Hand-over after the visit. The customer makes radio-control components, with its own moulding, turning and assembly lines. It wants a slim mini analog servo for model aircraft and small robot joints, 30,000 a year. It sits above the cheap end of the range: smooth, quick answers to small stick movements sell it, so cost matters but comes second.

**Performance**
- On 4.8 V: 0.235 N m at stall, 60° in 0.16 s unloaded, and no more than 3.8 W drawn.
- In steady work it moves 0.8 kg on a 10 mm horn, about 0.08 N m.
- Some users fly 6 V packs, so it must survive a stall on 6 V as well.
- Travel is 45° each way for pulses of 1 to 2 ms. Testers send longer pulses, so it needs at least 80° each way before a firm stop.
- It may go limp without power.

**Fit**
- The tray cut-out is 32 x 17 mm, with free space below the tray at the lead end.
- Overall height is at most 38 mm, and mass at most 35 g with the lead.
- The maker's own rubber mounts need tabs 2 mm thick, with four 4.4 mm holes on 38.6 x 8 mm, each open to the tab's end by 2.6 mm.
- The maker's horns fit a 25-tooth spline 5.9 mm across, of which 4 mm must stand free, and are held by a 2.6 mm tapping screw on the axis.
- The receiver is up to 150 mm away and takes a J-type three-way plug at 2.54 mm pitch.

**Surroundings and service**
- Expect engine vibration, dust and a mist of fuel and oil, but no immersion.
- Crashed servos come back to the maker's repair desk, which wants to change gears without unsoldering anything.

---

The cut-out and the torque pull against each other, so I start there. With 0.5 mm of air all round, the body can be 31 x 16 mm. An upright 13 mm motor needs a 13.2 mm pocket and two 0.9 mm walls, 15 mm in all, so that is about the largest round motor that fits. I choose a coreless one, 14 mm long, because its light rotor reverses quickly and doesn't cog. An iron-core motor would be cheaper but slower to answer small corrections, which is what this servo is sold on.

**How much gearing**

The motor has 5.6 ohms and gives 3.4 mN m/A. At 90% duty on 4.8 V, with bridge and lead included, it takes 4.8 x 0.9 / 5.95 = 0.73 A. About 0.04 A goes into turning the motor itself, which leaves 2.33 mN m. If each of four stages passes 90%, the ratio must be at least 0.235 / (0.00233 x 0.656) = 154. Speed sets the other end. At 12,700 rpm, and allowing 20 ms for run-up, 60° in 0.16 s permits at most 178. I settle on 38/8 x 37/9 x 35/11 x 25/10 = 155.

Three stages would save a gear. The last stage needs teeth of module 0.5, and a 25-tooth wheel is then already 13.1 mm across, so that stage gives only 2.5. The other two would have to give 7.9 each. An 8-tooth pinion would need a 63-tooth wheel, 19 mm across at module 0.3, wider than the case.

Four stages on separate axes in a row would measure 3 x 6.9 + 8.6 = 29.3 mm between the end axes, and about 42 mm over the motor and output wheel. So I fold the train. The first three stages each total 46 teeth of module 0.3 and share a centre distance of 6.9 mm. The first and third gears run on one middle pin, and the second gear runs on a pin directly above the motor. From motor to output is then 15.5 mm.

**Where the axes live**

A case split lengthwise would cut every bearing and pin seat in half. I stack three shells instead. The middle one has a deck that carries the motor, both gear pins and the lower output bearing, so one moulding sets all the centres. The top shell holds the other ends, and the bottom cover shuts in the board.

The second pin stands where the motor pinion comes up, so its post sits on a small bridge over the pinion, open toward the first wheel. The first wheel lies in a well of the deck with 0.2 mm under it. The well is 0.5 mm longer than it is wide, so the wheel can slide under the post before its pin goes in.

The shells are moulded in PA6-GF30 with 0.9 mm walls and 0.5° of draft. At 30,000 a year the tools pay, and the glass keeps thin seats stiff.

**Teeth and pins at a 6 V stall**

At 6 V the same sum gives 0.3 N m. The board's cap on the current holds a stall to about 0.25 N m, but I size the parts for the full 0.3. The last pinion then pushes with about 53 N, the second with 28 N, the first with 9 N and the motor's with 2.5 N.

- The first wheel is acetal, which runs quietly against a brass motor pinion. With the whole load on one tooth's tip, its root sees 6 x 2.5 x 0.53 / (0.8 x 0.44²) = 51 MPa, fillet not counted.
- The middle stages are 42CrMo4 at about 30 HRC, turned and hobbed. I estimate flank pressures of 900 to 1,130 MPa at the 4.8 V stall, which rules out bronze and plastic. At 0.3 N m they reach 1,270. Such steel bears about 750 in long running, against 660 at 0.08 N m; stalls must be tested for pitting, and harder steel taken if it shows.
- The output wheel is acetal too, so one moulding can hold teeth, stop lug, journal and spline in line. Its root sees 6 x 46 x 0.78 / (4.7 x 1.05²) = 42 MPa, before the fillet raises it. Its pinion is bronze and cut thin, which leaves room for thick plastic teeth.

Each idle gear turns on a fixed, ground 1.47 mm pin in a 1.5 mm bore, with at least 0.03 mm of play and with grease. The third gear loads its pin with about 80 N, or 80 / (1.5 x 4.95) = 11 MPa in the bronze bore. The middle pin bends with about 133 N mm, or 430 MPa, which hardened steel bears, as it yields above 1,000. The pins' upper ends stand in bronze bushes with 0.08 mm of room, so that two mouldings needn't agree exactly.

**The output**

A plain nylon bore would wear and let the horn rock, so the output runs in two ball bearings. The upper one, 6 x 10 x 3 and sealed, passes over the spline. The lower one, 4 x 7 x 2, sits inside the output wheel on a hollow spigot. They are 7.5 mm apart between middles. A 10 mm horn adds 30 N, and the upper bearing sees 30 x 12.4/7.5 + 53 x 1.35/7.5 = 59 N; the lower sees much the same. Moulded crush ribs grip the outer rings.

A potentiometer under the deck sends its D shaft up through the spigot into a ribbed socket in the output wheel. It reads the output itself, so gear play stays inside the control loop. The lug meets two blocks in the top shell at 90° each way.

**Board and wires**

The board, 13.8 x 14.8 mm, lies beside the motor's lower end and under the potentiometer, held between ribs and the cover's lips. Three thin wires go to the potentiometer and two to the motor; none crosses the moving joint. The lead leaves through an NBR grommet, which stands petrol and oil, trapped in a notch across the lower seam.

**Assembly and repair**

1. Press in the second pin, with an anvil in the motor's place.
2. Fit the motor and the potentiometer from below.
3. Slide in the first gear and press the middle pin through it.
4. Add the second gear, the output and the third gear, then the top shell with its bearing and bushes. Guides 2 mm high lead the shell on before the pins reach their bushes.
5. Solder the lead and wires, fit the board, set neutral, and close the cover with four 1.6 x 22 screws from below.

For repair, the same four screws free the top. The third gear lifts out first, since its wheel lies over the output's, then the output and the second gear. The first comes out once the middle pin is pulled. None of these four needs unsoldering.

**Check against the brief**

- Stall torque 0.235 N m: 0.238 calculated, a thin margin that rests on 90% a stage and a cold winding: a second's stall leaves about 0.226. The board must give full duty, so that its cap sets the limit, at 0.25 N m. To be tested.
- 60° in 0.16 s: 0.14 s calculated at the motor's full unloaded speed, without the gears' drag. At 90% duty it is 0.156 s, so this too needs full duty. To be tested.
- 3.8 W: 4.8 x 0.73 = 3.5 W, met at a steady stall; at full duty, 4.8 x 0.77 = 3.7 W with the board's own 10 mA. A sudden reversal from full speed would draw more for a moment, so the board caps the current at 0.76 A, above the 0.73 A of a stall but below 3.8 / 4.8 = 0.79 A. That slows reversals a little; whether every board keeps within so narrow a band is to be tested.
- 0.8 kg on 10 mm: a third of stall torque, met; the motor's temperature in long work is to be tested.
- Stall on 6 V: to be tested. Left alone, 0.91² x 5.6 = 4.6 W would be too much for so small a winding, and the cap still leaves up to 0.79² x 5.6 = 3.5 W. That warms the coil's copper, about 0.6 g, by some 3.5 / (0.6 x 0.39) = 15 K a second. So the board cuts the current to 0.3 A once a stall has lasted 2 s. This leaves 0.3² x 5.6 = 0.5 W, and 0.26 x 0.0034 x 155 x 0.656 = 0.09 N m, which still holds 0.8 kg. Tests of the winding's heat must confirm the delay. The fillets of both acetal wheels may see 60 MPa or more, close to what acetal bears; if a closer sum confirms it, their faces must be wider.
- Travel: the stops allow 90° each way, met; the lug's blow on them at full speed has to be worked out; 45° for 1 to 2 ms is to be tested with the board.
- Cut-out 32 x 17: the body is 31 x 16, met. The soft boot stands out 2.6 mm and must be eased through first.
- Height 38 mm: 34.5, met. Mass 35 g: about 31 estimated, to be weighed.
- Horn (25 teeth, 5.9 mm across, 4 mm free, 2 mm screw hole), mounts (2 mm tabs, 4.4 mm holes on 38.6 x 8 mm, open by 2.6 mm) and plug (J-type, 2.54 mm): met. Lead: about 175 mm outside the case for 150 mm, met.
- Gears changed without unsoldering: met for the four gears above the motor; missed for the motor's own pinion, which is pressed onto a motor that is soldered to the board. The motor's wires must end in a small plug on the board instead; its room and its grip under vibration have to be checked.
- Dust, fuel and oil mist, and vibration: to be tested. Glow fuel's nitromethane swells NBR; the customer must say which fuels to expect. The shaft has a gap of about 0.2 mm round it, through which dust and oil would reach an open bearing. So the upper one is sealed, though that makes it and the servo 0.5 mm taller; its drag is to be tested. The lower bearing, inside the case, is open.
- Cost: not costed.

Some weak spots stay open, and the customer has yet to answer on them. There is no slip clutch, so a blow on the horn can strip the acetal teeth. After 2 s of stall the servo holds only 0.09 N m until the horn comes free. Free play at the spline should be about 2°, from running clearance in small gears; is that little enough for small stick movements? The moulded axes scatter: I expect about one set in six to bind in the last stage and some 7 in 100 to run tight or rough in the first. A final current test has to catch them, and the deck's mould must be corrected to make the first stage's share smaller. Against the binding, the third pinion's teeth must be cut thinner and shorter, by how much the first mouldings will show; that adds free play, and where the axes stand wide, each tooth must still take hold before the last lets go, which has to be checked.

The model that follows doesn't have three changes yet: the motor's plug, the third pinion's thinner, shorter teeth and the board's full duty. It can't be released before all are in.

design.py (build123d, millimetres) builds the pieces and their assembly, and ends with product, the parts list, where each made piece names the folder of its shop programs. Its other words: bodies: what moves as one, the first standing still; joins: how the copies of a body hold; joints: a tree, each at 0 in the pose drawn; stops: copies that meet at the end of a range; couples: gears, screws, belts and cables; cables: drawn only; order: each copy with the way it comes from, and how far; show: about six seconds of the product at work; yearly: how many are made in a year; spec: the ratings, loads, sizes and flows of such a product; drives: what moves each axis; tools: tool points with their payload; tolerances: datums, sizes and fits that matter, by piece. Part 1 of 2:

FILE: design.py
"""Slim mini analog RC servo: coreless motor, four spur stages (155:1), two ball bearings, potentiometer feedback."""
from collections import namedtuple
from math import acos, cos, degrees, pi, radians, sin, tan

from build123d import *


# ---- Case. x runs across, y toward the cable end; the three shells share the case's origin, under the middle of the floor.
CASE_W, CASE_L, CASE_R = 16, 31, 1.2  # at the lower seam, where the case is widest
WALL, DRAFT, FLOOR_EDGE, INSIDE_R = 0.9, 0.5, 0.7, 0.3
CORNER_R = WALL / 2  # where the middle case's walls meet inside
LOWER_SEAM_Z = 3.5
UPPER_SEAM_Z = 18
TAPER = 2 * (UPPER_SEAM_Z - LOWER_SEAM_Z) * tan(radians(DRAFT))
TOP_W, TOP_L = CASE_W - TAPER, CASE_L - TAPER
ROOM_W, ROOM_L = CASE_W - 2 * WALL, CASE_L - 2 * WALL
LIP_T, LIP_H, LIP_PLAY = 0.7, 0.7, 0.05  # the lips that locate one shell in the next
GUIDE_H, GUIDE_YS = 2, (-11, 3)  # along both sides the lip stands higher, and leads the top case before the gear pins reach their bushes
LEAD_IN, CHAMFER, SINK = 0.3, 0.1, 0.2  # lead-ins of seats and of small parts; how far a feature is sunk into the wall it grows from

# ---- Roof and tabs
ROOF_Z, ROOF_EDGE = 27.3, 0.8
SLOPE_Y, SLOPE = -1.8, 9  # where the roof starts to fall toward the motor end, and its angle
BEVEL_Y, BEVEL = 13.2, 30  # the short bevel at the cable end
PAD_W, PAD_FRONT_Y, PAD_R, PAD_FOOT_Z, PAD_DRAFT, PAD_EDGE = 13.3, -11.2, 1.2, 25, 2, 0.3
PLATEAU_W, PLATEAU_Z, PLATEAU_BACK_Y, PLATEAU_R, PIN_PAD_D = 13.4, 27.7, 15.2, 1.2, 2.4
BOSS_FOOT_D, BOSS_TOP_D, BOSS_Z = 13, 11.2, 30
RING_D, RING_Z, RING_EDGE, SHAFT_HOLE_D = 9.7, 30.5, 0.3, 6.3
LABEL_W, LABEL_L, LABEL_T, LABEL_R, LABEL_Y, LABEL_PLAY = 11.2, 7, 0.1, 0.5, -6.2, 0.15
TAB_Z, TAB_T, TAB_SPAN, TAB_END_W, TAB_R = 21, 2, 43.7, 15.5, 1.1
MOUNT_X, MOUNT_Y, MOUNT_D, MOUNT_SLOT = 8, 38.6, 4.4, 2.6  # takes the maker's rubber mounts
EDGE_R, FORK_TIP_R, PLATEAU_EDGE = 0.2, 0.3, 0.15
GUSSET_T, GUSSET_L, GUSSET_ROOT_H, GUSSET_TIP_H = 0.8, 5.2, 1.2, 0.5

# ---- Gear train. Pinions are shifted out against undercut; the fast stages have the finest hob's module.
# The teeth are thinned for backlash, which takes up the scatter of the moulded axes. Shift and root fillet are in modules.
Gear = namedtuple("Gear", "module teeth shift thinning tip_d face pressure_angle root_fillet", defaults=[20, 0.35])
MOTOR_PINION = Gear(0.3, 8, 0.5, 0, 3.25, 1.1)
FIRST_WHEEL = Gear(0.3, 38, -0.47, 0.065, 11.7, 0.8, root_fillet=0.5)
FIRST_PINION = Gear(0.3, 9, 0.5, 0, 3.55, 2.2)
SECOND_WHEEL = Gear(0.3, 37, -0.5, 0.045, 11.4, 0.8)
SECOND_PINION = Gear(0.3, 11, 0.4, 0.025, 4.1, 4)
THIRD_WHEEL = Gear(0.3, 35, -0.4, 0.015, 10.85, 1.4)  # tempered steel: its flanks see 1130 MPa at stall, 660 at the rated torque
# The metal pinion is cut thin and the acetal wheel moulded thick.
THIRD_PINION = Gear(0.5, 10, 0.1, 0.26, 5.8, 4.95, 25)
OUTPUT_WHEEL = Gear(0.5, 25, -0.05, -0.035, 13.1, 4.7, 25)
OUTPUT_Y, OUTPUT_CENTRES = 7.6, 8.6
MIDDLE_Y = OUTPUT_Y - OUTPUT_CENTRES
MOTOR_Y = MIDDLE_Y - THIRD_WHEEL.module * (THIRD_WHEEL.teeth + SECOND_PINION.teeth) / 2
GEAR_BORE, MIDDLE_PIN_L, SECOND_PIN_L, PIN_LEAD_IN = 1.5, 11.4, 8.8, 0.2
FIRST_HUB_D, FIRST_HUB_H, FIRST_RECESS_D, FIRST_RECESS_H = 5.6, 1.3, 4, 0.7  # the hub is low, so that the gate on the web beside it stays clear of the second wheel
# Each idle gear runs in its pinion's bore. The second and third pinions' teeth are turned down to stubs at one end and pressed into their wheels' reamed holes;
# under the stubs the bore is relieved, so that the press leaves it at size.
Seat = namedtuple("Seat", "d length")
SECOND_SEAT, THIRD_SEAT, RELIEF_D, SEAT_LEAD_IN = Seat(3.5, 1.6), Seat(4.8, THIRD_WHEEL.face), 1.6, 0.15
SECOND_HUB_D, SECOND_HUB_H = 5.4, 3.4
BUSH_D, BUSH_L, BUSH_BOSS_D, BUSH_PROUD = 2.7, 1.1, 4.3, 0.15

# ---- Fits, on the diameter
PRESS = 0.02  # of a knurled seat, before its knurl is raised
STUB_PRESS = 0.03  # of a pinion's stubs in its wheel
PIN_PRESS = 0.015  # of the gear pins in the deck, whose seats come off ground core pins; the top case shuts the pins in
RUN_PLAY = 0.03  # the least, of the ground pins in the broached bores of the pinions, greased
BORE_BAND, PIN_BAND = "H7", "h5"  # both bands can only open that play
PIN_D = GEAR_BORE - RUN_PLAY
BUSH_BORE = 1.55  # the pins don't turn in the bushes; the room takes up what the two mouldings differ in the pins' distance
SLIP = 0.01  # the bearings' inner rings are a push fit, so that the gears come out by hand
CRUSH, CRUSH_RIB_R, RIB_RELIEF = 0.1, 0.25, 0.04  # moulded seats grip by ribs, which take up the mould's scatter

# ---- Heights in the gear room
DECK_Z, DECK_T = 16.5, 1.3
WELL_Z, WELL_D, FIRST_SLIDE = 16, 12.1, 0.5  # the first wheel lies in a well of the deck, long enough to let it slide under the bridge
END_PLAY = 0.15  # of each idle gear along its pin
UNDER, OVER = 0.2, END_PLAY + 0.1  # room under a wheel, and over it, where it may float up
FIRST_WHEEL_Z = WELL_Z + UNDER
FIRST_Z = FIRST_WHEEL_Z + FIRST_RECESS_H
THIRD_Z = FIRST_Z + FIRST_PINION.face
THIRD_WHEEL_Z = THIRD_Z + THIRD_PINION.face
BRIDGE_Z = FIRST_WHEEL_Z + FIRST_WHEEL.face + OVER  # the bridge carries the second pin over the motor pinion
BRIDGE_T, BRIDGE_D, BRIDGE_CUT, POST_D, PIN_FOOT_H = 0.6, 5.6, 0.7, 2.9, 1.2
SECOND_Z = BRIDGE_Z + BRIDGE_T + UNDER
POST_Z = SECOND_Z + SECOND_HUB_H - SECOND_SEAT.length
MOTOR_PINION_Z = BRIDGE_Z - UNDER - MOTOR_PINION.face
BUSH_Z = THIRD_WHEEL_Z + THIRD_WHEEL.face + END_PLAY
PIN_TOP_Z = BUSH_Z + BUSH_L - CHAMFER
CEILING_Z = ROOF_Z - WALL

# ---- Output. The spline is the maker's 25-tooth horn standard, for a 2.6 mm tapping screw.
SPLINE_TEETH, SPLINE_D, SPLINE_ROOT_D, SPLINE_TOP_Z = 25, 5.9, 5.35, 34.5
HORN_HOLE_D = 2
HORN_HOLE_DEPTH = 7
OUTPUT_Z = THIRD_WHEEL_Z - OVER - OUTPUT_WHEEL.face
OUTPUT_END_PLAY = 0.1  # between the two bearings, which so take a pull or push on the horn before the potentiometer's rotor does
Bearing = namedtuple("Bearing", "bore outside width")
UPPER_BEARING, LOWER_BEARING = Bearing(6, 10, 3), Bearing(4, 7, 2)  # MR106-2RS, sealed against dust and oil mist, and MR74, open
UPPER_BEARING_Z, COLLAR_D, SHOULDER_D, SHOULDER_ARC, UPPER_RIBS, LOWER_RIBS = 26.1, 11.8, 6.8, 120, 12, 8
SPIGOT_FOOT_D, SPIGOT_BORE = 4.8, 2.25
TRAVEL, LUG_W, LUG_R, LUG_H, STOP_T, STOP_X = 90, 2, 6.4, 1.7, 1.6, 4  # stop lug and stops
COMMANDED = 45  # each way, for pulses of 1 to 2 ms
SOCKET_DEPTH, SOCKET_RIB_PITCH, SOCKET_RIB_ANGLE, SOCKET_GRIP = 3.7, 1, 40, 0.03

# ---- Motor and potentiometer
MOTOR_D, MOTOR_CAN_L, MOTOR_CAP_D, MOTOR_CAP_L = 13, 13, 11, 0.9
MOTOR_PILOT_D, MOTOR_PILOT_H, MOTOR_SHAFT_D, MOTOR_SCREW_X, MOTOR_LUG_X = 4, 0.6, 1, 4.5, 3.2
MOTOR_Z = DECK_Z - DECK_T
MOTOR_SPOT_D = 3.3  # the flat under each motor screw's head
MOTOR_SHELL_T, MOTOR_FRONT_T, COIL_T, AIR_GAP, COIL_HUB_Z, COIL_HUB_T, COMMUTATOR_D = 0.8, 2.4, 0.5, 0.15, 1.2, 0.9, 2
KNURL_D, KNURL_RIDGES, MOTOR_THREAD_L, MOTOR_SCREW_L, MOTOR_LUG_Y = 1.1, 10, 2.2, 3, 5.5
SOLDER_LUG_W, SOLDER_LUG_T, UNIT_PLAY = 0.8, 0.3, 0.1
MOTOR_PLAY, PILOT_PLAY, PARTITION_Z, BAY_Y = 0.2, 0.02, 8, -3.5  # the pilot centres the motor, the pocket steadies it
POT_D, POT_H, POT_Z, POT_PILOT_D, POT_PILOT_H, POT_SHAFT_D, POT_FLAT, POT_FLAT_L, POT_END_PLAY = 9, 4.5, 12, 4, 3, 2, 1.4, 2.5, 0.2
POT_EAR_R, POT_EAR_ANGLE, POT_EAR_W, POT_EAR_T, POT_BOSS_D = 6, -25, 2.7, 0.6, 2.8
POT_LUG_Z, POT_LUG_R, POT_LUG_PITCH = 10.4, 5.5, 1.7
WIPER_D, WIPER_Z, WIPER_T = 6, -1.5, 1
POT_SCREW_D, POT_SCREW_L, POT_PILOT_HOLE = 1.4, 4, 1.1

# ---- Case screws, board and grommet
SCREW_X, SCREW_Y, SCREW_D, SCREW_L, SCREW_HOLE, SCREW_PILOT = 6.1, 13.6, 1.6, 22, 1.8, 1.25
COLUMN_R, SCREW_BOSS_R, HEAD_R, HEAD_Z, FOOT_H, TIP_ROOM = 1.75, 1.6, 1.6, 1.4, 2.15, 0.55
BOARD_T, BOARD_W, BOARD_FRONT_Y, BOARD_BACK_Y, BOARD_PLAY, BOARD_FLOAT = 0.8, 13.8, -1.2, 13.6, 0.15, 0.2
BOARD_Z = LOWER_SEAM_Z + LIP_H
RIB_T, RIB_OUT, RIB_YS = 0.8, 0.8, (0.4, OUTPUT_Y)
LEAD_PAD_Y, LEAD_PAD_PITCH, POT_PAD_Y, MOTOR_PAD_X = 10.4, 1.9, 12.5, 4.6
WIRE_D, POT_WIRE_D, MOTOR_WIRE_D = 1.3, 0.5, 0.7
NECK_W, NECK_H, SILL = 5.4, 2.6, 0.6  # the grommet's notch lies across the lower seam, over a sill
LEAD_Z = WALL + SILL + NECK_H / 2
FLANGE_T, FLANGE_OUT, BOOT_OUT, BOOT_L = 0.8, 1, 0.55, 2.6
NECK_SQUEEZE, LEAD_SQUEEZE = 0.3, 0.15  # the shells squeeze the grommet's neck, and it is stretched over the lead

# ---- Plug: J-type servo plug, three sockets for 0.64 mm square pins
PLUG_L, PLUG_W, PLUG_T, PLUG_PITCH = 13.5, 7.8, 2.7, 2.54
PLUG_KEY, PLUG_KEY_T, PLUG_LUG_L, PLUG_WINDOW_X, PLUG_WINDOW_L, PLUG_TONGUE_L = 0.8, 0.9, 1.3, 7.5, 1.4, 4
PLUG_STEP = 0.15  # the latch tongues, and the ground side behind the windows, stand back so far
PLUG_CELL, PLUG_NOSE, PLUG_PIN, CRIMP_X = 1.8, 0.7, 0.64, 1
PLUG_AT, PLUG_ANGLE = (-21.9, -6.6), -41
# The lead lies in a loop: x, y and height of its middle wire, and how far the flat lead has twisted there.
LEAD_LOOP = [(1, 30, 1.8, 0), (1.8, 39, 1.4, 10), (3.4, 49, 1.4, 20), (4.8, 58.5, 1.6, 45), (3.8, 65, 1.9, 75), (-0.1, 71.5, 1.9, 90),
             (-5.3, 77.3, 1.9, 90), (-11.5, 79.3, 1.9, 95), (-21, 76.8, 1.9, 100), (-27.2, 71.5, 1.9, 100), (-32.3, 63, 1.9, 105),
             (-35, 54, 1.7, 120), (-35.6, 44.3, 1.4, 150), (-36, 34, 1, 170), (-35, 24.3, 1, 190), (-34, 16, 1.6, 225),
             (-33.3, 9.7, 1.9, 270), (-31.9, 4.6, 1.8, 305), (-28.7, -0.9, 1.5, 335), (-25.3, -4.1, 1.4, 355)]

UP = (Align.CENTER, Align.CENTER, Align.MIN)
DOWN = (Align.CENTER, Align.CENTER, Align.MAX)
HEAD_DOWN = Rot(180, 0, 0)
CORNERS = [(sx * SCREW_X, sy * SCREW_Y) for sx in (-1, 1) for sy in (-1, 1)]
POT_EARS = [(s * POT_EAR_R * cos(radians(POT_EAR_ANGLE)), s * POT_EAR_R * sin(radians(POT_EAR_ANGLE))) for s in (1, -1)]
PIN_YS = (MIDDLE_Y, MOTOR_Y)
MOTOR_SCREWS = [(side * MOTOR_SCREW_X, MOTOR_Y) for side in (-1, 1)]


def level(z):
    return Plane.XY.offset(z)


def on_axis(y, z, turn=0):
    return Location((0, y, z), (0, 0, turn))


def half_tooth(gear):
    return 180 / gear.teeth


def root_d(gear):
    return gear.module * (gear.teeth - 2.5 + 2 * gear.shift)


def gear_outline(gear):
    """Involute spur gear with one tooth on +x."""
    pitch_r = gear.module * gear.teeth / 2
    angle = radians(gear.pressure_angle)
    base_r, root_r, tip_r = pitch_r * cos(angle), root_d(gear) / 2, gear.tip_d / 2
    thickness = gear.module * (pi / 2 + 2 * gear.shift * tan(angle)) - gear.thinning

    def flank(r, side, tooth, aside=0):
        roll = acos(min(base_r / r, 1))
        half = thickness / (2 * pitch_r) + tan(angle) - angle - tan(roll) + roll + aside / r
        return polar(r, 360 * tooth / gear.teeth + side * degrees(half))

    root_gap = (Vector(flank(root_r, 1, 0)) - Vector(flank(root_r, -1, 1))).length
    fillet_r = min(gear.root_fillet * gear.module, 0.44 * root_gap)
    bulge = fillet_r * (1 - cos(pi / 4))
    foot_r = max(base_r, root_r + fillet_r)
    with BuildSketch() as outline:
        with BuildLine():
            for tooth in range(gear.teeth):
                for side in (-1, 1):
                    ThreePointArc(*(flank(r, side, tooth) for r in (foot_r, (foot_r + tip_r) / 2, tip_r)))
                    if foot_r == base_r:
                        Line(flank(root_r + fillet_r, side, tooth), flank(base_r, side, tooth))
                    ThreePointArc(flank(root_r + fillet_r, side, tooth), flank(root_r + bulge, side, tooth, bulge), flank(root_r, side, tooth, fillet_r))
                ThreePointArc(flank(tip_r, -1, tooth), flank(tip_r, 0, tooth), flank(tip_r, 1, tooth))
                ThreePointArc(flank(root_r, 1, tooth, fillet_r), flank(root_r, 0, tooth + 0.5), flank(root_r, -1, tooth + 1, fillet_r))
        make_face()
    return outline.sketch


def polar(r, angle):
    return r * cos(radians(angle)), r * sin(radians(angle))


def half_section(*points):
    """A closed profile of (radius, height) points, to be revolved about z."""
    with BuildSketch(Plane.XZ) as profile:
        with BuildLine():
            Polyline(*points, close=True)
        make_face()
    return profile.sketch


def sector(z, d, arc):
    """A slice of a disc, centred on +y."""
    with BuildSketch(level(z)) as piece:
        Polygon((0, 0), *[polar(d, 90 + side * arc / 2) for side in (-1, 0, 1)], align=None)
        Circle(d / 2, mode=Mode.INTERSECT)
    return piece.sketch


def ribbed_seat(bearing, ribs):
    """The hollow of a moulded seat with crush ribs, for an outer ring that enters at z = 0."""
    grip_r = (bearing.outside - CRUSH) / 2
    with BuildPart() as seat:
        with BuildSketch():
            Circle((bearing.outside + RIB_RELIEF) / 2)
            with PolarLocations(grip_r + CRUSH_RIB_R, ribs, start_angle=90):
                Circle(CRUSH_RIB_R, mode=Mode.SUBTRACT)
        extrude(amount=bearing.width)
        Cone(grip_r + LEAD_IN, grip_r - CHAMFER, LEAD_IN + CHAMFER, align=UP)
    return seat.part


def corner_blocks(z, radius):
    """Four blocks that fill the case's corners, each rounded about its screw."""
    reach = 3 * radius
    with BuildSketch(level(z)) as blocks:
        with Locations(*[(x + (reach / 2 - radius) * x / SCREW_X, y + (reach / 2 - radius) * y / SCREW_Y) for x, y in CORNERS]):
            RectangleRounded(reach, reach, radius)
    return blocks.sketch


def room_outline(z, width, length, column_r):
    """The inside of a shell: a rectangle less the four screw columns."""
    with BuildSketch(level(z)) as room:
        Rectangle(width, length)
        add(corner_blocks(0, column_r), mode=Mode.SUBTRACT)
    return room.sketch


def drafted_room(z, height, width, length, column_r, angle=DRAFT):
    """That outline as a solid, narrowing upward."""
    with BuildPart() as room:
        with BuildSketch(level(z)):
            Rectangle(width, length)
        extrude(amount=height, taper=angle)
        extrude(corner_blocks(z, column_r), amount=height, taper=-angle, mode=Mode.SUBTRACT)
    return room.part


def is_corner(solid, edge):
    """Whether the two faces at this edge meet at an angle."""
    normals = [face.normal_at(edge @ 0.5) for face in solid.faces() if edge in face.edges()]
    return normals[0].get_angle(normals[-1]) > 10


def make_top_case():
    inner_w, inner_l = TOP_W - 2 * WALL, TOP_L - 2 * WALL
    tab_top = TAB_Z + TAB_T
    fall = tan(radians(SLOPE))
    seat_top = UPPER_BEARING_Z + UPPER_BEARING.width
    seat_r = UPPER_BEARING.outside / 2
    output_axis = Axis((0, OUTPUT_Y, 0), (0, 0, 1))
    with BuildPart() as case:
        # Skirt, and the drafted body with its sloping roof
        with BuildSketch(level(TAB_Z)) as plan:
            RectangleRounded(TOP_W, TOP_L, CASE_R)
        extrude(amount=ROOF_Z - TAB_Z, taper=DRAFT)
        with BuildSketch(Plane.YZ):
            Polygon((SLOPE_Y, ROOF_Z), (-CASE_L, ROOF_Z), (-CASE_L, ROOF_Z - fall * (CASE_L + SLOPE_Y)), align=None)
            Polygon((BEVEL_Y, ROOF_Z), (CASE_L, ROOF_Z - tan(radians(BEVEL)) * (CASE_L - BEVEL_Y)), (CASE_L, ROOF_Z), align=None)
        extrude(amount=CASE_W, both=True, mode=Mode.SUBTRACT)
        roof = [face for face in case.faces() if face.normal_at().Z > 0.5]
        fillet([edge for face in roof for edge in face.edges() if abs(edge.center().X) > 1 or edge.center().Z < ROOF_Z - 0.1], ROOF_EDGE)
        extrude(plan.sketch, amount=UPPER_SEAM_Z - TAB_Z)
        chamfer(case.edges().group_by(Axis.Z)[0], CHAMFER)
        # Level pad for the label, with a blended rim
        with BuildPart() as pad:
            with BuildSketch(level(PAD_FOOT_Z)):
                with Locations((0, PAD_FRONT_Y)):
                    RectangleRounded(PAD_W, OUTPUT_Y - PAD_FRONT_Y, PAD_R, align=(Align.CENTER, Align.MIN))
            extrude(amount=ROOF_Z - PAD_FOOT_Z, taper=PAD_DRAFT)
            fillet(pad.edges().group_by(Axis.Z)[-1], PAD_EDGE)
        # Plateau round the output, with a round pad over the middle pin
        with BuildSketch(level(PAD_FOOT_Z)):
            with Locations((0, MIDDLE_Y)):
                RectangleRounded(PLATEAU_W, PLATEAU_BACK_Y - MIDDLE_Y, PLATEAU_R, align=(Align.CENTER, Align.MIN))
                Circle(PIN_PAD_D / 2)
        extrude(amount=PLATEAU_Z - PAD_FOOT_Z)
        chamfer(case.edges().group_by(Axis.Z)[-1], PLATEAU_EDGE)
        # Stepped boss
        boss = half_section((0, PLATEAU_Z), (BOSS_FOOT_D / 2, PLATEAU_Z), (BOSS_TOP_D / 2, BOSS_Z), (RING_D / 2, BOSS_Z), (RING_D / 2, RING_Z), (0, RING_Z))
        revolve(Pos(0, OUTPUT_Y) * boss, output_axis)
        fillet(case.edges().group_by(Axis.Z)[-1], RING_EDGE)
        # Forked tabs with their gussets
        with BuildPart() as tabs:
            with BuildSketch(level(TAB_Z)) as tab:
                root_y, end_y, root_x = TOP_L / 2 - CASE_R, TAB_SPAN / 2, TOP_W / 2 - 0.05
                Polygon((-root_x, root_y), (root_x, root_y), (TAB_END_W / 2, end_y), (-TAB_END_W / 2, end_y), align=None)
                fillet(tab.vertices().group_by(Axis.Y)[-1], TAB_R)
                with Locations((-MOUNT_X / 2, MOUNT_Y / 2), (MOUNT_X / 2, MOUNT_Y / 2)):
                    Circle(MOUNT_D / 2, mode=Mode.SUBTRACT)
                    Rectangle(MOUNT_SLOT, MOUNT_D, align=(Align.CENTER, Align.MIN), mode=Mode.SUBTRACT)
                fillet([v for v in tab.vertices() if v.Y > MOUNT_Y / 2 and abs(abs(abs(v.X) - MOUNT_X / 2) - MOUNT_SLOT / 2) < 0.01], FORK_TIP_R)
            extrude(amount=TAB_T)
            fillet([edge for edge in tabs.edges().group_by(Axis.Z)[-1] if edge.center().Y > TOP_L / 2], EDGE_R)
            mirror(about=Plane.XZ)
        with BuildPart() as gussets:
            with BuildSketch(Plane.YZ):
                wall_y, foot_z = TOP_L / 2 - SINK, TAB_Z + TAB_T / 2
                Polygon((wall_y, foot_z), (wall_y + GUSSET_L + SINK, foot_z), (wall_y + GUSSET_L, tab_top + GUSSET_TIP_H), (wall_y, tab_top + GUSSET_ROOT_H), align=None)
            extrude(amount=GUSSET_T / 2, both=True)
            fillet([edge for edge in gussets.edges() if edge.center().Y > TOP_L / 2 and edge.center().Z > TAB_Z + TAB_T / 2 + CHAMFER], EDGE_R)
            mirror(about=Plane.XZ)
        # Gear room: it follows the slope, and rises again under the label pad
        with BuildPart(mode=Mode.SUBTRACT):
            add(drafted_room(UPPER_SEAM_Z, CEILING_Z - UPPER_SEAM_Z, inner_w, inner_l, SCREW_BOSS_R))
            with BuildSketch(Plane.YZ):
                Polygon((SLOPE_Y, CEILING_Z), (-CASE_L, CEILING_Z), (-CASE_L, CEILING_Z - fall * (CASE_L + SLOPE_Y)), align=None)
            extrude(amount=CASE_W, both=True, mode=Mode.SUBTRACT)
            with BuildSketch(level(tab_top)):
                with Locations((0, PAD_FRONT_Y + WALL - 0.1)):
                    RectangleRounded(PAD_W - 2 * WALL, OUTPUT_Y - PAD_FRONT_Y, INSIDE_R, align=(Align.CENTER, Align.MIN))
            extrude(amount=CEILING_Z - tab_top, taper=DRAFT)
        # Bearing collar, bush bosses and the two stops
        with BuildSketch(level(UPPER_BEARING_Z)):
            with Locations((0, OUTPUT_Y)):
                Circle(COLLAR_D / 2)
            with Locations((0, MIDDLE_Y)):
                Rectangle(BUSH_D, BUSH_BOSS_D, align=(Align.CENTER, Align.MIN))
            with Locations((0, MOTOR_Y)):
                Rectangle(BUSH_D, MOTOR_Y - PAD_FRONT_Y - WALL / 2, align=(Align.CENTER, Align.MAX))
        extrude(amount=CEILING_Z + SINK - UPPER_BEARING_Z)
        with Locations(*[(0, y, BUSH_Z + BUSH_PROUD) for y in PIN_YS]):
            Cylinder(BUSH_BOSS_D / 2, CEILING_Z - BUSH_Z, align=UP)
        with BuildSketch(level(THIRD_WHEEL_Z)):
            with Locations((STOP_X, OUTPUT_Y - LUG_W / 2)):
                Rectangle(inner_w / 2 + SINK - STOP_X, STOP_T, align=(Align.MIN, Align.MAX))
            mirror(about=Plane.YZ)
        extrude(amount=CEILING_Z + SINK - THIRD_WHEEL_Z)
        # Ribbed seat whose shoulder touches the bearing's outer ring only; the stops are cut back to let the bearing pass
        with Locations((0, OUTPUT_Y, UPPER_BEARING_Z)):
            add(ribbed_seat(UPPER_BEARING, UPPER_RIBS), mode=Mode.SUBTRACT)
            Cylinder(seat_r + CHAMFER, UPPER_BEARING_Z - THIRD_WHEEL_Z, align=DOWN, mode=Mode.SUBTRACT)
        relief = half_section((0, seat_top), (seat_r - 0.6, seat_top), (seat_r - 0.9, RING_Z - WALL), (SHAFT_HOLE_D / 2, RING_Z - WALL), (SHAFT_HOLE_D / 2, RING_Z), (0, RING_Z))
        revolve(Pos(0, OUTPUT_Y) * relief, output_axis, mode=Mode.SUBTRACT)
        with Locations(*[(0, y, BUSH_Z) for y in PIN_YS]):
            Cylinder((BUSH_D - PRESS) / 2, BUSH_L, align=UP, mode=Mode.SUBTRACT)
        # Pilot holes for the case screws
        with Locations(*[(x, y, UPPER_SEAM_Z) for x, y in CORNERS]):
            Cylinder(SCREW_PILOT / 2, HEAD_Z + SCREW_L + TIP_ROOM - UPPER_SEAM_Z, align=UP, mode=Mode.SUBTRACT)
            Cone(SCREW_HOLE / 2, SCREW_PILOT / 2, LEAD_IN, align=UP, mode=Mode.SUBTRACT)
        # Recess for the label
        with BuildSketch(level(ROOF_Z - LABEL_T)):
            with Locations((0, LABEL_Y)):
                RectangleRounded(LABEL_W + 2 * LABEL_PLAY, LABEL_L + 2 * LABEL_PLAY, LABEL_R + LABEL_PLAY)
        extrude(amount=LABEL_T, mode=Mode.SUBTRACT)
    return case.part


def pinion_pocket():
    """Takes the motor's pilot, and its pinion under the bridge."""
    with BuildPart() as pocket:
        with Locations((0, MOTOR_Y, MOTOR_Z)):
            Cylinder((MOTOR_PILOT_D + PILOT_PLAY) / 2, BRIDGE_Z - MOTOR_Z, align=UP)
    return pocket.part


def grommet_notch():
    with BuildPart() as notch:
        with Locations((0, CASE_L / 2, LEAD_Z)):
            Box(NECK_W, 2 * WALL + SINK, NECK_H)
    return notch.part


def make_middle_case():
    lean = tan(radians(DRAFT))
    lip_w, lip_l = TOP_W - 2 * (WALL + LIP_PLAY), TOP_L - 2 * (WALL + LIP_PLAY)
    pocket_r, rib_z = (MOTOR_D + MOTOR_PLAY) / 2, BOARD_Z + BOARD_T + BOARD_FLOAT
    spigot_r, spigot_top = (LOWER_BEARING.bore - SLIP) / 2, OUTPUT_Z + LOWER_BEARING.width
    shaft_r, pilot_r, pin_r = SPIGOT_BORE / 2, (POT_PILOT_D + PILOT_PLAY) / 2, (PIN_D - PIN_PRESS) / 2
    output_axis = Axis((0, OUTPUT_Y, 0), (0, 0, 1))
    with BuildPart() as case:
        with BuildSketch(level(LOWER_SEAM_Z)):
            RectangleRounded(CASE_W, CASE_L, CASE_R)
        extrude(amount=UPPER_SEAM_Z - LOWER_SEAM_Z, taper=DRAFT)
        # Lip for the top case, rising to a guide with a lead-in on each side
        lip_top, guide_top = UPPER_SEAM_Z + LIP_H, UPPER_SEAM_Z + GUIDE_H
        with BuildPart():
            add(drafted_room(UPPER_SEAM_Z, GUIDE_H, lip_w, lip_l, SCREW_BOSS_R + LIP_PLAY, 1))
            for y, side in zip(GUIDE_YS, (Align.MAX, Align.MIN)):
                with Locations((0, y, lip_top)):
                    Box(CASE_W, CASE_L, GUIDE_H, align=(Align.CENTER, side, Align.MIN), mode=Mode.SUBTRACT)
            with BuildSketch(Plane.XZ):
                Polygon((lip_w / 2 - LIP_T / 2, guide_top), (lip_w / 2, guide_top - 2 * LEAD_IN), (lip_w / 2, guide_top), align=None)
                mirror(about=Plane.YZ)
            extrude(amount=CASE_L, both=True, mode=Mode.SUBTRACT)
        # Sunken gear deck inside the lip; its rounded corners give way to the motor screws' heads, and the lip to the second wheel
        with BuildPart(mode=Mode.SUBTRACT) as deck:
            with BuildSketch(level(DECK_Z)):
                add(room_outline(0, lip_w - 2 * LIP_T, lip_l - 2 * LIP_T, SCREW_BOSS_R + LIP_T))
                offset(amount=-CORNER_R)
                offset(amount=CORNER_R)
            extrude(amount=guide_top - DECK_Z)
            fillet(deck.edges().group_by(Axis.Z)[0], CORNER_R)
            with Locations(*[(x, y, DECK_Z) for x, y in MOTOR_SCREWS]):
                Cylinder(MOTOR_SPOT_D / 2, CORNER_R, align=UP)
            with Locations((0, MOTOR_Y, SECOND_Z - UNDER)):
                Cylinder(SECOND_WHEEL.tip_d / 2 + OVER, guide_top - SECOND_Z + UNDER, align=UP)
        # Bay for board and potentiometer
        with BuildPart(mode=Mode.SUBTRACT) as bay:
            add(drafted_room(LOWER_SEAM_Z, MOTOR_Z - LOWER_SEAM_Z, ROOM_W, ROOM_L, COLUMN_R))
            split(bisect_by=Plane((0, BAY_Y, LOWER_SEAM_Z), z_dir=(0, 1, -lean)))
            # Partition round the motor
            with Locations((0, MOTOR_Y, PARTITION_Z)):
                Cone(pocket_r + WALL, pocket_r + WALL + lean * (MOTOR_Z - PARTITION_Z), MOTOR_Z - PARTITION_Z, align=UP, mode=Mode.SUBTRACT)
            # Rounded corners: up the walls, and all round under the deck
            fillet([edge for edge in bay.edges() if edge.center().Z > PARTITION_Z + CHAMFER and is_corner(bay.part, edge)], CORNER_R)
            # Foot for the middle pin
            with Locations((0, MIDDLE_Y, MOTOR_Z)):
                Cylinder(POST_D / 2, PIN_FOOT_H, align=DOWN, mode=Mode.SUBTRACT)
            # Ribs that stand over the board
            with BuildSketch(level(rib_z)):
                with Locations(*[(side * ROOM_W / 2, y) for side in (-1, 1) for y in RIB_YS]):
                    Rectangle(2 * RIB_OUT, RIB_T)
            extrude(amount=MOTOR_Z - rib_z, taper=-DRAFT, mode=Mode.SUBTRACT)
            # Collar and screw bosses for the potentiometer, the bosses tied to the walls
            with BuildSketch(level(POT_Z)):
                with Locations((0, OUTPUT_Y)):
                    Circle(pilot_r + WALL)
                    for x, y in POT_EARS:
                        SlotCenterPoint((1.3 * x, y), (x, y), POT_BOSS_D)
                    # A web joins the rear boss to the screw column beside it
                    rear_x, rear_y = POT_EARS[1]
                    with Locations((rear_x + POT_BOSS_D / 4, rear_y)):
                        Rectangle(POT_BOSS_D, POT_BOSS_D, align=(Align.MAX, Align.MIN))
            extrude(amount=MOTOR_Z - POT_Z, taper=-DRAFT, mode=Mode.SUBTRACT)
        # Motor pocket, rounded within the motor's chamfer, except under the middle pin, where the mould's halves meet
        with BuildPart(mode=Mode.SUBTRACT) as pocket:
            with Locations((0, MOTOR_Y, LOWER_SEAM_Z)):
                cone = Cone(pocket_r + lean * (MOTOR_Z - LOWER_SEAM_Z), pocket_r, MOTOR_Z - LOWER_SEAM_Z, align=UP)
            fillet(pocket.edges().group_by(Axis.Z)[-1], LEAD_IN + MOTOR_PLAY / 2)
            with BuildPart():
                with Locations((0, MIDDLE_Y, MOTOR_Z)):
                    Box(POST_D, POST_D, PIN_FOOT_H, align=DOWN)
                add(cone, mode=Mode.INTERSECT)
        # Foot of the lower bearing's spigot, and the first wheel's well, which cuts a little into it
        with BuildSketch(level(DECK_Z)):
            with Locations((0, OUTPUT_Y)):
                Circle(SPIGOT_FOOT_D / 2 + 0.03)
        extrude(amount=OUTPUT_Z - DECK_Z, taper=DRAFT)
        fillet([edge for edge in case.edges(Select.LAST) if abs(edge.center().Z - DECK_Z) < 0.01], UNDER)
        with BuildSketch(level(WELL_Z)):
            with Locations((0, MIDDLE_Y + FIRST_SLIDE / 2)):
                SlotCenterToCenter(FIRST_SLIDE, WELL_D, rotation=90)
        extrude(amount=OUTPUT_Z - WELL_Z, mode=Mode.SUBTRACT)
        # Bridge over the motor pinion, open toward the first wheel, with the second pin's post
        with BuildSketch(level(DECK_Z)):
            with Locations((0, MOTOR_Y)):
                Circle(BRIDGE_D / 2)
            split(bisect_by=Plane.XZ.offset(-MOTOR_Y - BRIDGE_CUT), keep=Keep.TOP)
        extrude(amount=BRIDGE_Z + BRIDGE_T - DECK_Z)
        add(pinion_pocket(), mode=Mode.SUBTRACT)
        with Locations((0, MOTOR_Y, BRIDGE_Z)):
            Cylinder(POST_D / 2, POST_Z - BRIDGE_Z, align=UP)
        with Locations((0, MIDDLE_Y, WELL_Z)):
            Cylinder(POST_D / 2, FIRST_Z - WELL_Z, align=UP)
        # Seats into which the gear pins are pressed home
        for y, length, mouth in ((MIDDLE_Y, MIDDLE_PIN_L, FIRST_Z), (MOTOR_Y, SECOND_PIN_L, POST_Z)):
            with Locations((0, y, mouth)):
                Cylinder(pin_r, mouth - PIN_TOP_Z + length, align=DOWN, mode=Mode.SUBTRACT)
                Cone(pin_r, pin_r + CHAMFER, CHAMFER, align=DOWN, mode=Mode.SUBTRACT)
        # Hollow spigot for the lower bearing, in line with the potentiometer's seat
        spigot = half_section((0, OUTPUT_Z), (spigot_r, OUTPUT_Z), (spigot_r, spigot_top - LEAD_IN), (spigot_r - 0.2, spigot_top), (0, spigot_top))
        revolve(Pos(0, OUTPUT_Y) * spigot, output_axis)
        bore = half_section((0, POT_Z), (pilot_r + 0.2, POT_Z), (pilot_r + 0.03, POT_Z + LEAD_IN), (pilot_r, MOTOR_Z), (shaft_r + 0.06, MOTOR_Z), (shaft_r, spigot_top), (0, spigot_top))
        revolve(Pos(0, OUTPUT_Y) * bore, output_axis, mode=Mode.SUBTRACT)
        # Screw holes
        with Locations(*[(x, OUTPUT_Y + y, POT_Z) for x, y in POT_EARS]):
            Cylinder(POT_PILOT_HOLE / 2, POT_SCREW_L - POT_EAR_T + TIP_ROOM, align=UP, mode=Mode.SUBTRACT)
        with Locations(*[(x, y, MOTOR_Z) for x, y in MOTOR_SCREWS]):
            Cylinder(SCREW_HOLE / 2, DECK_T, align=UP, mode=Mode.SUBTRACT)
        with Locations(*[(x, y, LOWER_SEAM_Z) for x, y in CORNERS]):
            Cone(SCREW_HOLE / 2 + 0.08, SCREW_HOLE / 2 - 0.05, UPPER_SEAM_Z - LOWER_SEAM_Z, align=UP, mode=Mode.SUBTRACT)
        add(grommet_notch(), mode=Mode.SUBTRACT)
    return case.part


def make_bottom_cover():
    lip_x = ROOM_W / 2 - LIP_PLAY
    lip_from, lip_to = BAY_Y + LIP_PLAY, SCREW_Y - COLUMN_R - LIP_PLAY
    with BuildPart() as cover:
        with BuildSketch(level(LOWER_SEAM_Z)):
            RectangleRounded(CASE_W, CASE_L, CASE_R)
        extrude(amount=-LOWER_SEAM_Z, taper=DRAFT)
        fillet(cover.edges().group_by(Axis.Z)[0], FLOOR_EDGE)
        # Tray; the screw columns stand on wider feet
        extrude(room_outline(LOWER_SEAM_Z, ROOM_W, ROOM_L, COLUMN_R), amount=FOOT_H - LOWER_SEAM_Z, mode=Mode.SUBTRACT)
        extrude(room_outline(FOOT_H, ROOM_W, ROOM_L, HEAD_R + LIP_T), amount=WALL - FOOT_H, mode=Mode.SUBTRACT)
        # Lips that enter the middle case and shut the board in under its ribs
        with BuildSketch(Plane.XZ.offset(-lip_to)) as lips:
            Polygon((lip_x - LIP_T, WALL), (lip_x + 0.2, WALL), (lip_x + 0.2, LOWER_SEAM_Z), (lip_x, LOWER_SEAM_Z), (lip_x - 0.03, BOARD_Z - 0.2), (lip_x - 0.2, BOARD_Z),
                    (lip_x - LIP_T - 0.05, BOARD_Z), (lip_x - LIP_T - 0.1, WALL), align=None)
            mirror(about=Plane.YZ)
        extrude(amount=lip_to - lip_from)
        # Below the seam they run on into the screw columns
        with BuildPart():
            extrude(lips.sketch, amount=LIP_PLAY + SINK, dir=(0, 1, 0))
            split(bisect_by=level(LOWER_SEAM_Z), keep=Keep.BOTTOM)
        # Their ends are chamfered to clear the middle case's rounded corners
        with BuildSketch(level(LOWER_SEAM_Z)):
            with Locations(*[(side * lip_x, y) for side in (-1, 1) for y in (lip_from, lip_to)]):
                RegularPolygon(CORNER_R, 4)
        extrude(amount=LIP_H, mode=Mode.SUBTRACT)
        # Open corner recesses for the screw heads, and the grommet's notch
        extrude(corner_blocks(0, HEAD_R), amount=HEAD_Z, mode=Mode.SUBTRACT)
        with Locations(*CORNERS):
            Cylinder(SCREW_HOLE / 2, LOWER_SEAM_Z, align=UP, mode=Mode.SUBTRACT)
        add(grommet_notch(), mode=Mode.SUBTRACT)
    return cover.part


def make_label():
    with BuildPart() as label:
        with BuildSketch():
            RectangleRounded(LABEL_W, LABEL_L, LABEL_R)
        extrude(amount=LABEL_T)
    return label.part


def make_output_gear():
    """Wheel, stop lug, journal and spline in one; the lug points along +y at neutral."""
    face, top = OUTPUT_WHEEL.face, SPLINE_TOP_Z - OUTPUT_Z
    ring_z = UPPER_BEARING_Z - OUTPUT_Z
    journal_r, journal_top = (UPPER_BEARING.bore - SLIP) / 2, ring_z + UPPER_BEARING.width + LEAD_IN
    seat_r, relief = LOWER_BEARING.outside / 2, LOWER_BEARING.width + 0.3
    pitch, grow = 360 / SPLINE_TEETH, 0.02  # the drafted spline has its size in the horn's grip
    with BuildPart() as gear:
        extrude(gear_outline(OUTPUT_WHEEL).rotate(Axis.Z, 90), amount=face)
        revolve(half_section((0, face), (journal_r + 0.02, face), (journal_r, ring_z), (journal_r, journal_top - LEAD_IN), (SPLINE_D / 2 + grow + 0.005, journal_top), (0, journal_top)))
        fillet(gear.faces().filter_by(Plane.XY).sort_by(Axis.Z)[1].inner_wires()[0].edges(), INSIDE_R)
        # The upper bearing's shoulder lies on the side that never faces the third wheel
        extrude(sector(face, SHOULDER_D, SHOULDER_ARC), amount=ring_z - OUTPUT_END_PLAY - face)
        # The stop lug stands on three teeth that never mesh and are left joined
        extrude(sector(0, OUTPUT_WHEEL.tip_d - 2 * CHAMFER, 2 * 360 / OUTPUT_WHEEL.teeth), amount=face)
        with Locations((0, 0, face)):
            Box(LUG_W, LUG_R, LUG_H, align=(Align.CENTER, Align.MIN, Align.MIN))
        with BuildSketch(level(journal_top)):
            Polygon(*[polar(d / 2 + grow, (tooth + share) * pitch) for tooth in range(SPLINE_TEETH)
                      for d, share in ((SPLINE_ROOT_D, -0.42), (SPLINE_D, -0.12), (SPLINE_D, 0.12), (SPLINE_ROOT_D, 0.42))], align=None)
        extrude(amount=top - journal_top, taper=DRAFT)
        # Lead-in for the horn, and the hole for its screw
        revolve(half_section((SPLINE_D / 2 - 0.15, top), (SPLINE_D / 2 + 0.15, top), (SPLINE_D / 2 + 0.15, top - LEAD_IN)), mode=Mode.SUBTRACT)
        revolve(half_section((0, top), (0, top - HORN_HOLE_DEPTH), (HORN_HOLE_D / 2 - 0.06, top - HORN_HOLE_DEPTH), (HORN_HOLE_D / 2, top - CHAMFER), (HORN_HOLE_D / 2 + CHAMFER, top)), mode=Mode.SUBTRACT)
        # Seat of the lower bearing, relieved over its inner ring
        add(ribbed_seat(LOWER_BEARING, LOWER_RIBS), mode=Mode.SUBTRACT)
        with Locations((0, 0, LOWER_BEARING.width)):
            Cone(seat_r - 0.5, seat_r - 0.6, relief - LOWER_BEARING.width, align=UP, mode=Mode.SUBTRACT)
        # D socket that takes the potentiometer's shaft one way only; four ribs grip it lightly, so that the feedback has no backlash
        shaft_r, flat_y, rib_out = POT_SHAFT_D / 2, POT_FLAT - POT_SHAFT_D / 2, CRUSH_RIB_R - SOCKET_GRIP
        with BuildSketch(level(relief)):
            Circle(shaft_r + CHAMFER)
            with Locations((0, flat_y + CHAMFER)):
                Rectangle(2 * POT_SHAFT_D, POT_SHAFT_D, align=(Align.CENTER, Align.MIN), mode=Mode.SUBTRACT)
            for side in (-1, 1):
                with Locations((side * SOCKET_RIB_PITCH / 2, flat_y + rib_out), polar(shaft_r + rib_out, side * SOCKET_RIB_ANGLE - 90)):
                    Circle(CRUSH_RIB_R, mode=Mode.SUBTRACT)
        extrude(amount=SOCKET_DEPTH, mode=Mode.SUBTRACT)
        with Locations((0, 0, relief)):
            Cone(shaft_r + LEAD_IN, shaft_r - CHAMFER, LEAD_IN + CHAMFER, align=UP, mode=Mode.SUBTRACT)
    return gear.part


def bore_section(d, length):
    """A through bore with both mouths chamfered."""
    r, c = d / 2, CHAMFER
    return half_section((0, 0), (r + c, 0), (r, c), (r, length - c), (r + c, length), (0, length))


def hole_section(d, length, lead_in=CHAMFER):
    """A through hole that is entered from its upper end."""
    r = d / 2
    return half_section((0, 0), (r, 0), (r, length - lead_in), (r + lead_in, length), (0, length))


def plain_gear(gear, bore, lead_in=CHAMFER):
    with BuildPart() as blank:
        extrude(gear_outline(gear), amount=gear.face)
        revolve(hole_section(bore, gear.face, lead_in), mode=Mode.SUBTRACT)
    return blank.part


def stubbed_pinion(gear, seat):
    """The teeth run on over the seat, where they are turned down to stubs."""
    length, stub_r = gear.face + seat.length, (seat.d + STUB_PRESS) / 2
    with BuildPart() as pinion:
        extrude(gear_outline(gear), amount=length)
        revolve(half_section((stub_r, gear.face), (gear.tip_d, gear.face), (gear.tip_d, length), (stub_r - CHAMFER, length), (stub_r, length - CHAMFER)), mode=Mode.SUBTRACT)
        Cylinder(GEAR_BORE / 2, length, align=UP, mode=Mode.SUBTRACT)
        revolve(Pos(0, 0, gear.face) * hole_section(RELIEF_D, seat.length), mode=Mode.SUBTRACT)
    return pinion.part


def make_motor_pinion():
    return plain_gear(MOTOR_PINION, MOTOR_SHAFT_D)


def make_first_pinion():
    return plain_gear(FIRST_PINION, GEAR_BORE)


def make_second_pinion():
    return stubbed_pinion(SECOND_PINION, SECOND_SEAT)


def make_third_pinion():
    return stubbed_pinion(THIRD_PINION, THIRD_SEAT)


def make_first_wheel():
    """Moulded round the first pinion, whose teeth key it; the deck's post enters the recess below."""
    with BuildPart() as wheel:
        extrude(gear_outline(FIRST_WHEEL), amount=FIRST_WHEEL.face)
        Cylinder(FIRST_HUB_D / 2, FIRST_HUB_H, align=UP)
        fillet(wheel.faces().filter_by(Plane.XY).sort_by(Axis.Z)[1].inner_wires()[0].edges(), INSIDE_R)
        extrude(gear_outline(FIRST_PINION).rotate(Axis.Z, half_tooth(FIRST_PINION)), amount=FIRST_HUB_H, mode=Mode.SUBTRACT)
        Cylinder(FIRST_RECESS_D / 2, FIRST_RECESS_H, align=UP, mode=Mode.SUBTRACT)
    return wheel.part


def make_second_wheel():
    """The second pinion is pressed into the top of its hub; the deck's post enters the same hole from below."""
    with BuildPart() as wheel:
        extrude(gear_outline(SECOND_WHEEL), amount=SECOND_WHEEL.face)
        Cylinder(SECOND_HUB_D / 2, SECOND_HUB_H, align=UP)
        chamfer(wheel.edges().group_by(Axis.Z)[-1], CHAMFER)
        revolve(hole_section(SECOND_SEAT.d, SECOND_HUB_H, SEAT_LEAD_IN), mode=Mode.SUBTRACT)
    return wheel.part


def make_third_wheel():
    return plain_gear(THIRD_WHEEL, THIRD_SEAT.d, SEAT_LEAD_IN)


def make_pin_bush():
    """Knurled outside. The pin enters at z = 0; the other end goes into the top case first."""
    with BuildPart() as bush:
        Cylinder(BUSH_D / 2, BUSH_L, align=UP)
        chamfer(bush.edges().group_by(Axis.Z)[-1], CHAMFER)
        Cylinder(BUSH_BORE / 2, BUSH_L, align=UP, mode=Mode.SUBTRACT)
        chamfer(bush.edges().group_by(Axis.Z)[0].sort_by(SortBy.LENGTH)[0], PIN_LEAD_IN)
    return bush.part


def lead_slot():
    return SlotOverall(3 * WIRE_D - LEAD_SQUEEZE, WIRE_D - LEAD_SQUEEZE, mode=Mode.PRIVATE)


def make_grommet():
    """Origin on the lead's centre line at the wall's outer face; the neck sits in the shells' notch, and the flange catches behind all four of its edges. Drawn as moulded, before it is squeezed."""
    with BuildPart() as grommet:
        with BuildSketch(Plane.XZ):
            Rectangle(NECK_W + NECK_SQUEEZE, NECK_H + NECK_SQUEEZE)
        extrude(amount=WALL)
        with BuildSketch(Plane.XZ.offset(WALL)):
            with Locations((0, (FLANGE_OUT - SILL) / 2)):
                RectangleRounded(NECK_W + 2 * FLANGE_OUT, NECK_H + FLANGE_OUT + SILL, 0.3)
        extrude(amount=FLANGE_T)
        with BuildSketch(Plane.XZ):
            RectangleRounded(NECK_W + 2 * BOOT_OUT, NECK_H + 2 * BOOT_OUT, 0.8)
        extrude(amount=-BOOT_L, taper=8)
        with BuildSketch(Plane.XZ):
            add(lead_slot())
        extrude(amount=BOOT_L, both=True, mode=Mode.SUBTRACT)
    return grommet.part


def board_outline():
    """Outline of the board about its own origin, which lies on the case's centre line."""
    with BuildSketch() as outline:
        with Locations((0, BOARD_FRONT_Y)):
            Rectangle(BOARD_W, BOARD_BACK_Y - BOARD_FRONT_Y, align=(Align.CENTER, Align.MIN))
        add(corner_blocks(0, COLUMN_R + BOARD_PLAY), mode=Mode.SUBTRACT)
        # The corners beside the screw columns are cut to clear the bay's rounded ones
        chamfer([corner for corner in outline.vertices() if corner.Y > 0 and abs(corner.X) > BOARD_W / 2 - CHAMFER], LEAD_IN)
    return outline.sketch

def make_board():
    with BuildPart() as board:
        extrude(board_outline(), amount=BOARD_T)
    return board.part


# ---- Bought parts


def make_motor():
    """Coreless motor's shell, tubular magnet and brush cap; the front face lies at z = 0."""
    r, pilot_r, bore_r, rear = MOTOR_D / 2, MOTOR_PILOT_D / 2, MOTOR_SHAFT_D / 2 + 0.02, -MOTOR_CAN_L
    shell_r, magnet_r = r - MOTOR_SHELL_T, r - MOTOR_SHELL_T - COIL_T - 2 * AIR_GAP
    cap_top, magnet_z = rear + MOTOR_SHELL_T, rear + COIL_HUB_Z + COIL_HUB_T + AIR_GAP
    with BuildPart() as motor:
        revolve(half_section((bore_r, MOTOR_PILOT_H), (pilot_r - EDGE_R, MOTOR_PILOT_H), (pilot_r, MOTOR_PILOT_H - EDGE_R), (pilot_r, 0), (r - LEAD_IN, 0), (r, -LEAD_IN),
                             (r, rear), (MOTOR_CAP_D / 2, rear), (MOTOR_CAP_D / 2, rear - MOTOR_CAP_L), (0, rear - MOTOR_CAP_L), (0, rear), (COMMUTATOR_D, rear), (COMMUTATOR_D, cap_top),
                             (shell_r, cap_top), (shell_r, -MOTOR_FRONT_T), (magnet_r, -MOTOR_FRONT_T), (magnet_r, magnet_z), (bore_r, magnet_z)))
        with Locations((-MOTOR_SCREW_X, 0), (MOTOR_SCREW_X, 0)):
            Cylinder(SCREW_D / 2, MOTOR_THREAD_L, align=DOWN, mode=Mode.SUBTRACT)
        with Locations((-MOTOR_LUG_X, 0, rear - MOTOR_CAP_L), (MOTOR_LUG_X, 0, rear - MOTOR_CAP_L)):
            Box(SOLDER_LUG_W, MOTOR_LUG_Y, SOLDER_LUG_T, align=(Align.CENTER, Align.MIN, Align.MIN))
    return motor.part


def make_motor_rotor():
    """Shaft, commutator hub and coil cup; the shaft's end is knurled for the pinion."""
    shaft_r, coil_r = MOTOR_SHAFT_D / 2, MOTOR_D / 2 - MOTOR_SHELL_T - AIR_GAP
    seat_r, knurl_z = (MOTOR_SHAFT_D + PRESS) / 2, MOTOR_PINION_Z - MOTOR_Z
    tip, rear = knurl_z + MOTOR_PINION.face, UNIT_PLAY - MOTOR_CAN_L
    hub_z, coil_top = COIL_HUB_Z - MOTOR_CAN_L, -MOTOR_FRONT_T - 2 * AIR_GAP
    with BuildPart() as rotor:
        revolve(half_section((0, tip), (seat_r - CHAMFER, tip), (seat_r, tip - CHAMFER), (seat_r, knurl_z), (shaft_r, knurl_z), (shaft_r, hub_z + COIL_HUB_T),
                             (coil_r - COIL_T, hub_z + COIL_HUB_T), (coil_r - COIL_T, coil_top), (coil_r, coil_top), (coil_r, hub_z), (COMMUTATOR_D / 2, hub_z), (COMMUTATOR_D / 2, rear), (0, rear)))
        with BuildSketch(level(knurl_z + CHAMFER)):
            with PolarLocations(KNURL_D / 2 - 0.1, KNURL_RIDGES):
                RegularPolygon(0.1, 4)
        extrude(amount=MOTOR_PINION.face - LEAD_IN - CHAMFER)
    return rotor.part


def make_potentiometer():
    """Mounting face at z = 0, solder lugs toward -y."""
    with BuildPart() as pot:
        Cylinder(POT_D / 2, POT_H, align=DOWN)
        Cylinder(POT_PILOT_D / 2, POT_PILOT_H, align=UP)
        chamfer(pot.edges().group_by(Axis.Z)[-1], LEAD_IN)
        with BuildSketch():
            SlotCenterToCenter(2 * POT_EAR_R, POT_EAR_W, rotation=POT_EAR_ANGLE)
            with Locations(*POT_EARS):
                Circle(POT_SCREW_D / 2 + 0.05, mode=Mode.SUBTRACT)
        extrude(amount=-POT_EAR_T)
        with Locations(*[(k * POT_LUG_PITCH, 0, POT_LUG_Z - POT_Z) for k in (-1, 0, 1)]):
            Box(SOLDER_LUG_W, POT_LUG_R, SOLDER_LUG_T, align=(Align.CENTER, Align.MAX, Align.CENTER))
        with Locations((0, 0, WIPER_Z - WIPER_T / 2)):
            Cylinder(WIPER_D / 2 + UNIT_PLAY, WIPER_T + POT_END_PLAY, mode=Mode.SUBTRACT)
            Cylinder(POT_SHAFT_D / 2 + 0.02, POT_H + POT_PILOT_H, align=UP, mode=Mode.SUBTRACT)
    return pot.part


def make_pot_shaft():
    """D shaft with the wiper's disc; at mid-track the flat faces +y."""
    flat_z = OUTPUT_Z + LOWER_BEARING.width - POT_Z
    with BuildPart() as shaft:
        Cylinder(POT_SHAFT_D / 2, flat_z + POT_FLAT_L, align=UP)
        with Locations((0, POT_FLAT, flat_z)):
            Box(POT_SHAFT_D, POT_SHAFT_D, POT_FLAT_L, align=UP, mode=Mode.SUBTRACT)
        chamfer(shaft.edges().group_by(Axis.Z)[-1], PIN_LEAD_IN)
        Cylinder(POT_SHAFT_D / 2, -WIPER_Z, align=DOWN)
        with Locations((0, 0, WIPER_Z)):
            Cylinder(WIPER_D / 2, WIPER_T, align=DOWN)
    return shaft.part


def inner_ring(bearing):
    with BuildPart() as ring:
        Cylinder(bearing.bore / 2 + 0.45, bearing.width, align=UP)
        revolve(bore_section(bearing.bore, bearing.width), mode=Mode.SUBTRACT)
    return ring.part


def outer_ring(bearing):
    """Outer ring with the balls and their cage as one plain band, which stands back from its faces."""
    r, inner_r, w, c = bearing.outside / 2, bearing.bore / 2 + 0.48, bearing.width, CHAMFER
    with BuildPart() as ring:
        revolve(half_section((inner_r, 0.2), (r - 0.5, 0.2), (r - 0.5, 0), (r - c, 0), (r, c), (r, w - c), (r - c, w), (r - 0.5, w), (r - 0.5, w - 0.2), (inner_r, w - 0.2)))
    return ring.part


def make_upper_inner_ring():
    return inner_ring(UPPER_BEARING)


def make_upper_outer_ring():
    return outer_ring(UPPER_BEARING)


def make_lower_inner_ring():
    return inner_ring(LOWER_BEARING)


def make_lower_outer_ring():
    return outer_ring(LOWER_BEARING)


def gear_pin(length):
    with BuildPart() as pin:
        Cylinder(PIN_D / 2, length, align=UP)
        chamfer(pin.edges().filter_by(GeomType.CIRCLE), PIN_LEAD_IN)
    return pin.part


def make_middle_pin():
    return gear_pin(MIDDLE_PIN_L)


def make_second_pin():
    return gear_pin(SECOND_PIN_L)


def pan_screw(d, length, head_d, head_h, point):
    """Cross-recessed pan head screw; the head bears on z = 0."""
    r = d / 2
    with BuildPart() as screw:
        revolve(half_section((0, -length), (0.15 if point else r - 0.2, -length), (r, -length + (point or 0.2)), (r, 0), (head_d / 2, 0), (head_d / 2, head_h), (0, head_h)))
        fillet(screw.edges().group_by(Axis.Z)[-1], 0.5 * head_h)
        with BuildSketch(level(head_h)):
            Rectangle(d, 0.25 * d)
            Rectangle(0.25 * d, d)
        extrude(amount=-0.6 * head_h, mode=Mode.SUBTRACT)
    return screw.part


def make_case_screw():
    return pan_screw(SCREW_D, SCREW_L, 3, 1.3, 1.3)


def make_pot_screw():
    return pan_screw(POT_SCREW_D, POT_SCREW_L, 2.7, 1.15, 1.1)


def make_motor_screw():
    return pan_screw(SCREW_D, MOTOR_SCREW_L, 3.2, 1.3, 0)


def make_plug_housing():
    """The lead enters at x = 0; the polarising rib and the grip lug lie on the signal side, +y."""
    cells = [(0, k * PLUG_PITCH) for k in (-1, 0, 1)]
    cell_floor, edge = (PLUG_T - PLUG_CELL) / 2, PLUG_W / 2
    with BuildPart() as plug:
        Box(PLUG_L, PLUG_W, PLUG_T, align=(Align.MIN, Align.CENTER, Align.MIN))
        chamfer(plug.faces().sort_by(Axis.X)[-1].edges(), 0.25)
        with BuildSketch(level(PLUG_T - 1.2)):
            Polygon((0, edge - SINK), (PLUG_L - LEAD_IN, edge - SINK), (PLUG_L - 1.2, edge + PLUG_KEY), (PLUG_LUG_L, edge + PLUG_KEY),
                    (PLUG_LUG_L, edge + 2 * PLUG_KEY), (0, edge + 2 * PLUG_KEY), align=None)
        extrude(amount=PLUG_KEY_T)
        with Locations(*cells):
            with Locations((0, 0, cell_floor)):
                Box(PLUG_L - PLUG_NOSE, PLUG_CELL, PLUG_CELL, align=(Align.MIN, Align.CENTER, Align.MIN), mode=Mode.SUBTRACT)
            with Locations((PLUG_L, 0, PLUG_T / 2)):
                Box(2, 0.9, 0.9, mode=Mode.SUBTRACT)
        # A window over each contact, and the slits that free its latch tongue
        with BuildSketch(level(PLUG_T)):
            with Locations(*cells):
                with Locations((PLUG_WINDOW_X, 0)):
                    Rectangle(PLUG_WINDOW_L, PLUG_CELL)
                with Locations(*[(PLUG_WINDOW_X, side * (PLUG_CELL / 2 - 0.1)) for side in (-1, 1)]):
                    Rectangle(PLUG_TONGUE_L, 0.2, align=(Align.MAX, Align.CENTER))
        extrude(amount=-PLUG_T / 2, mode=Mode.SUBTRACT)
        with Locations(*cells):
            with Locations((PLUG_WINDOW_X, 0, PLUG_T)):
                Box(PLUG_TONGUE_L, PLUG_CELL, PLUG_STEP, align=(Align.MAX, Align.CENTER, Align.MAX), mode=Mode.SUBTRACT)
        with Locations((0, -edge)):
            Box(PLUG_WINDOW_X + PLUG_WINDOW_L / 2, PLUG_STEP, PLUG_T, align=Align.MIN, mode=Mode.SUBTRACT)
    return plug.part


def make_plug_contact():
    """Crimp barrel, box socket, and the catch that stands in the housing's window; origin on its axis at the plug's rear."""
    catch_from = PLUG_WINDOW_X - PLUG_WINDOW_L / 2
    with BuildPart() as contact:
        with Locations((CRIMP_X, 0)):
            Cylinder(0.8, catch_from - CRIMP_X, rotation=(0, 90, 0), align=UP)
        with Locations((catch_from, 0)):
            Box(PLUG_L - PLUG_NOSE - catch_from, PLUG_CELL - 0.1, PLUG_CELL, align=(Align.MIN, Align.CENTER, Align.CENTER))
        with Locations((PLUG_WINDOW_X, 0)):
            Box(PLUG_WINDOW_L, PLUG_CELL - 0.1, PLUG_T / 2 - 0.15, align=UP)
        with Locations((PLUG_L, 0)):
            Box(11, PLUG_PIN, PLUG_PIN, mode=Mode.SUBTRACT)
    return contact.part


PLUG_PLACE = Location((*PLUG_AT, 0), (0, 0, PLUG_ANGLE))
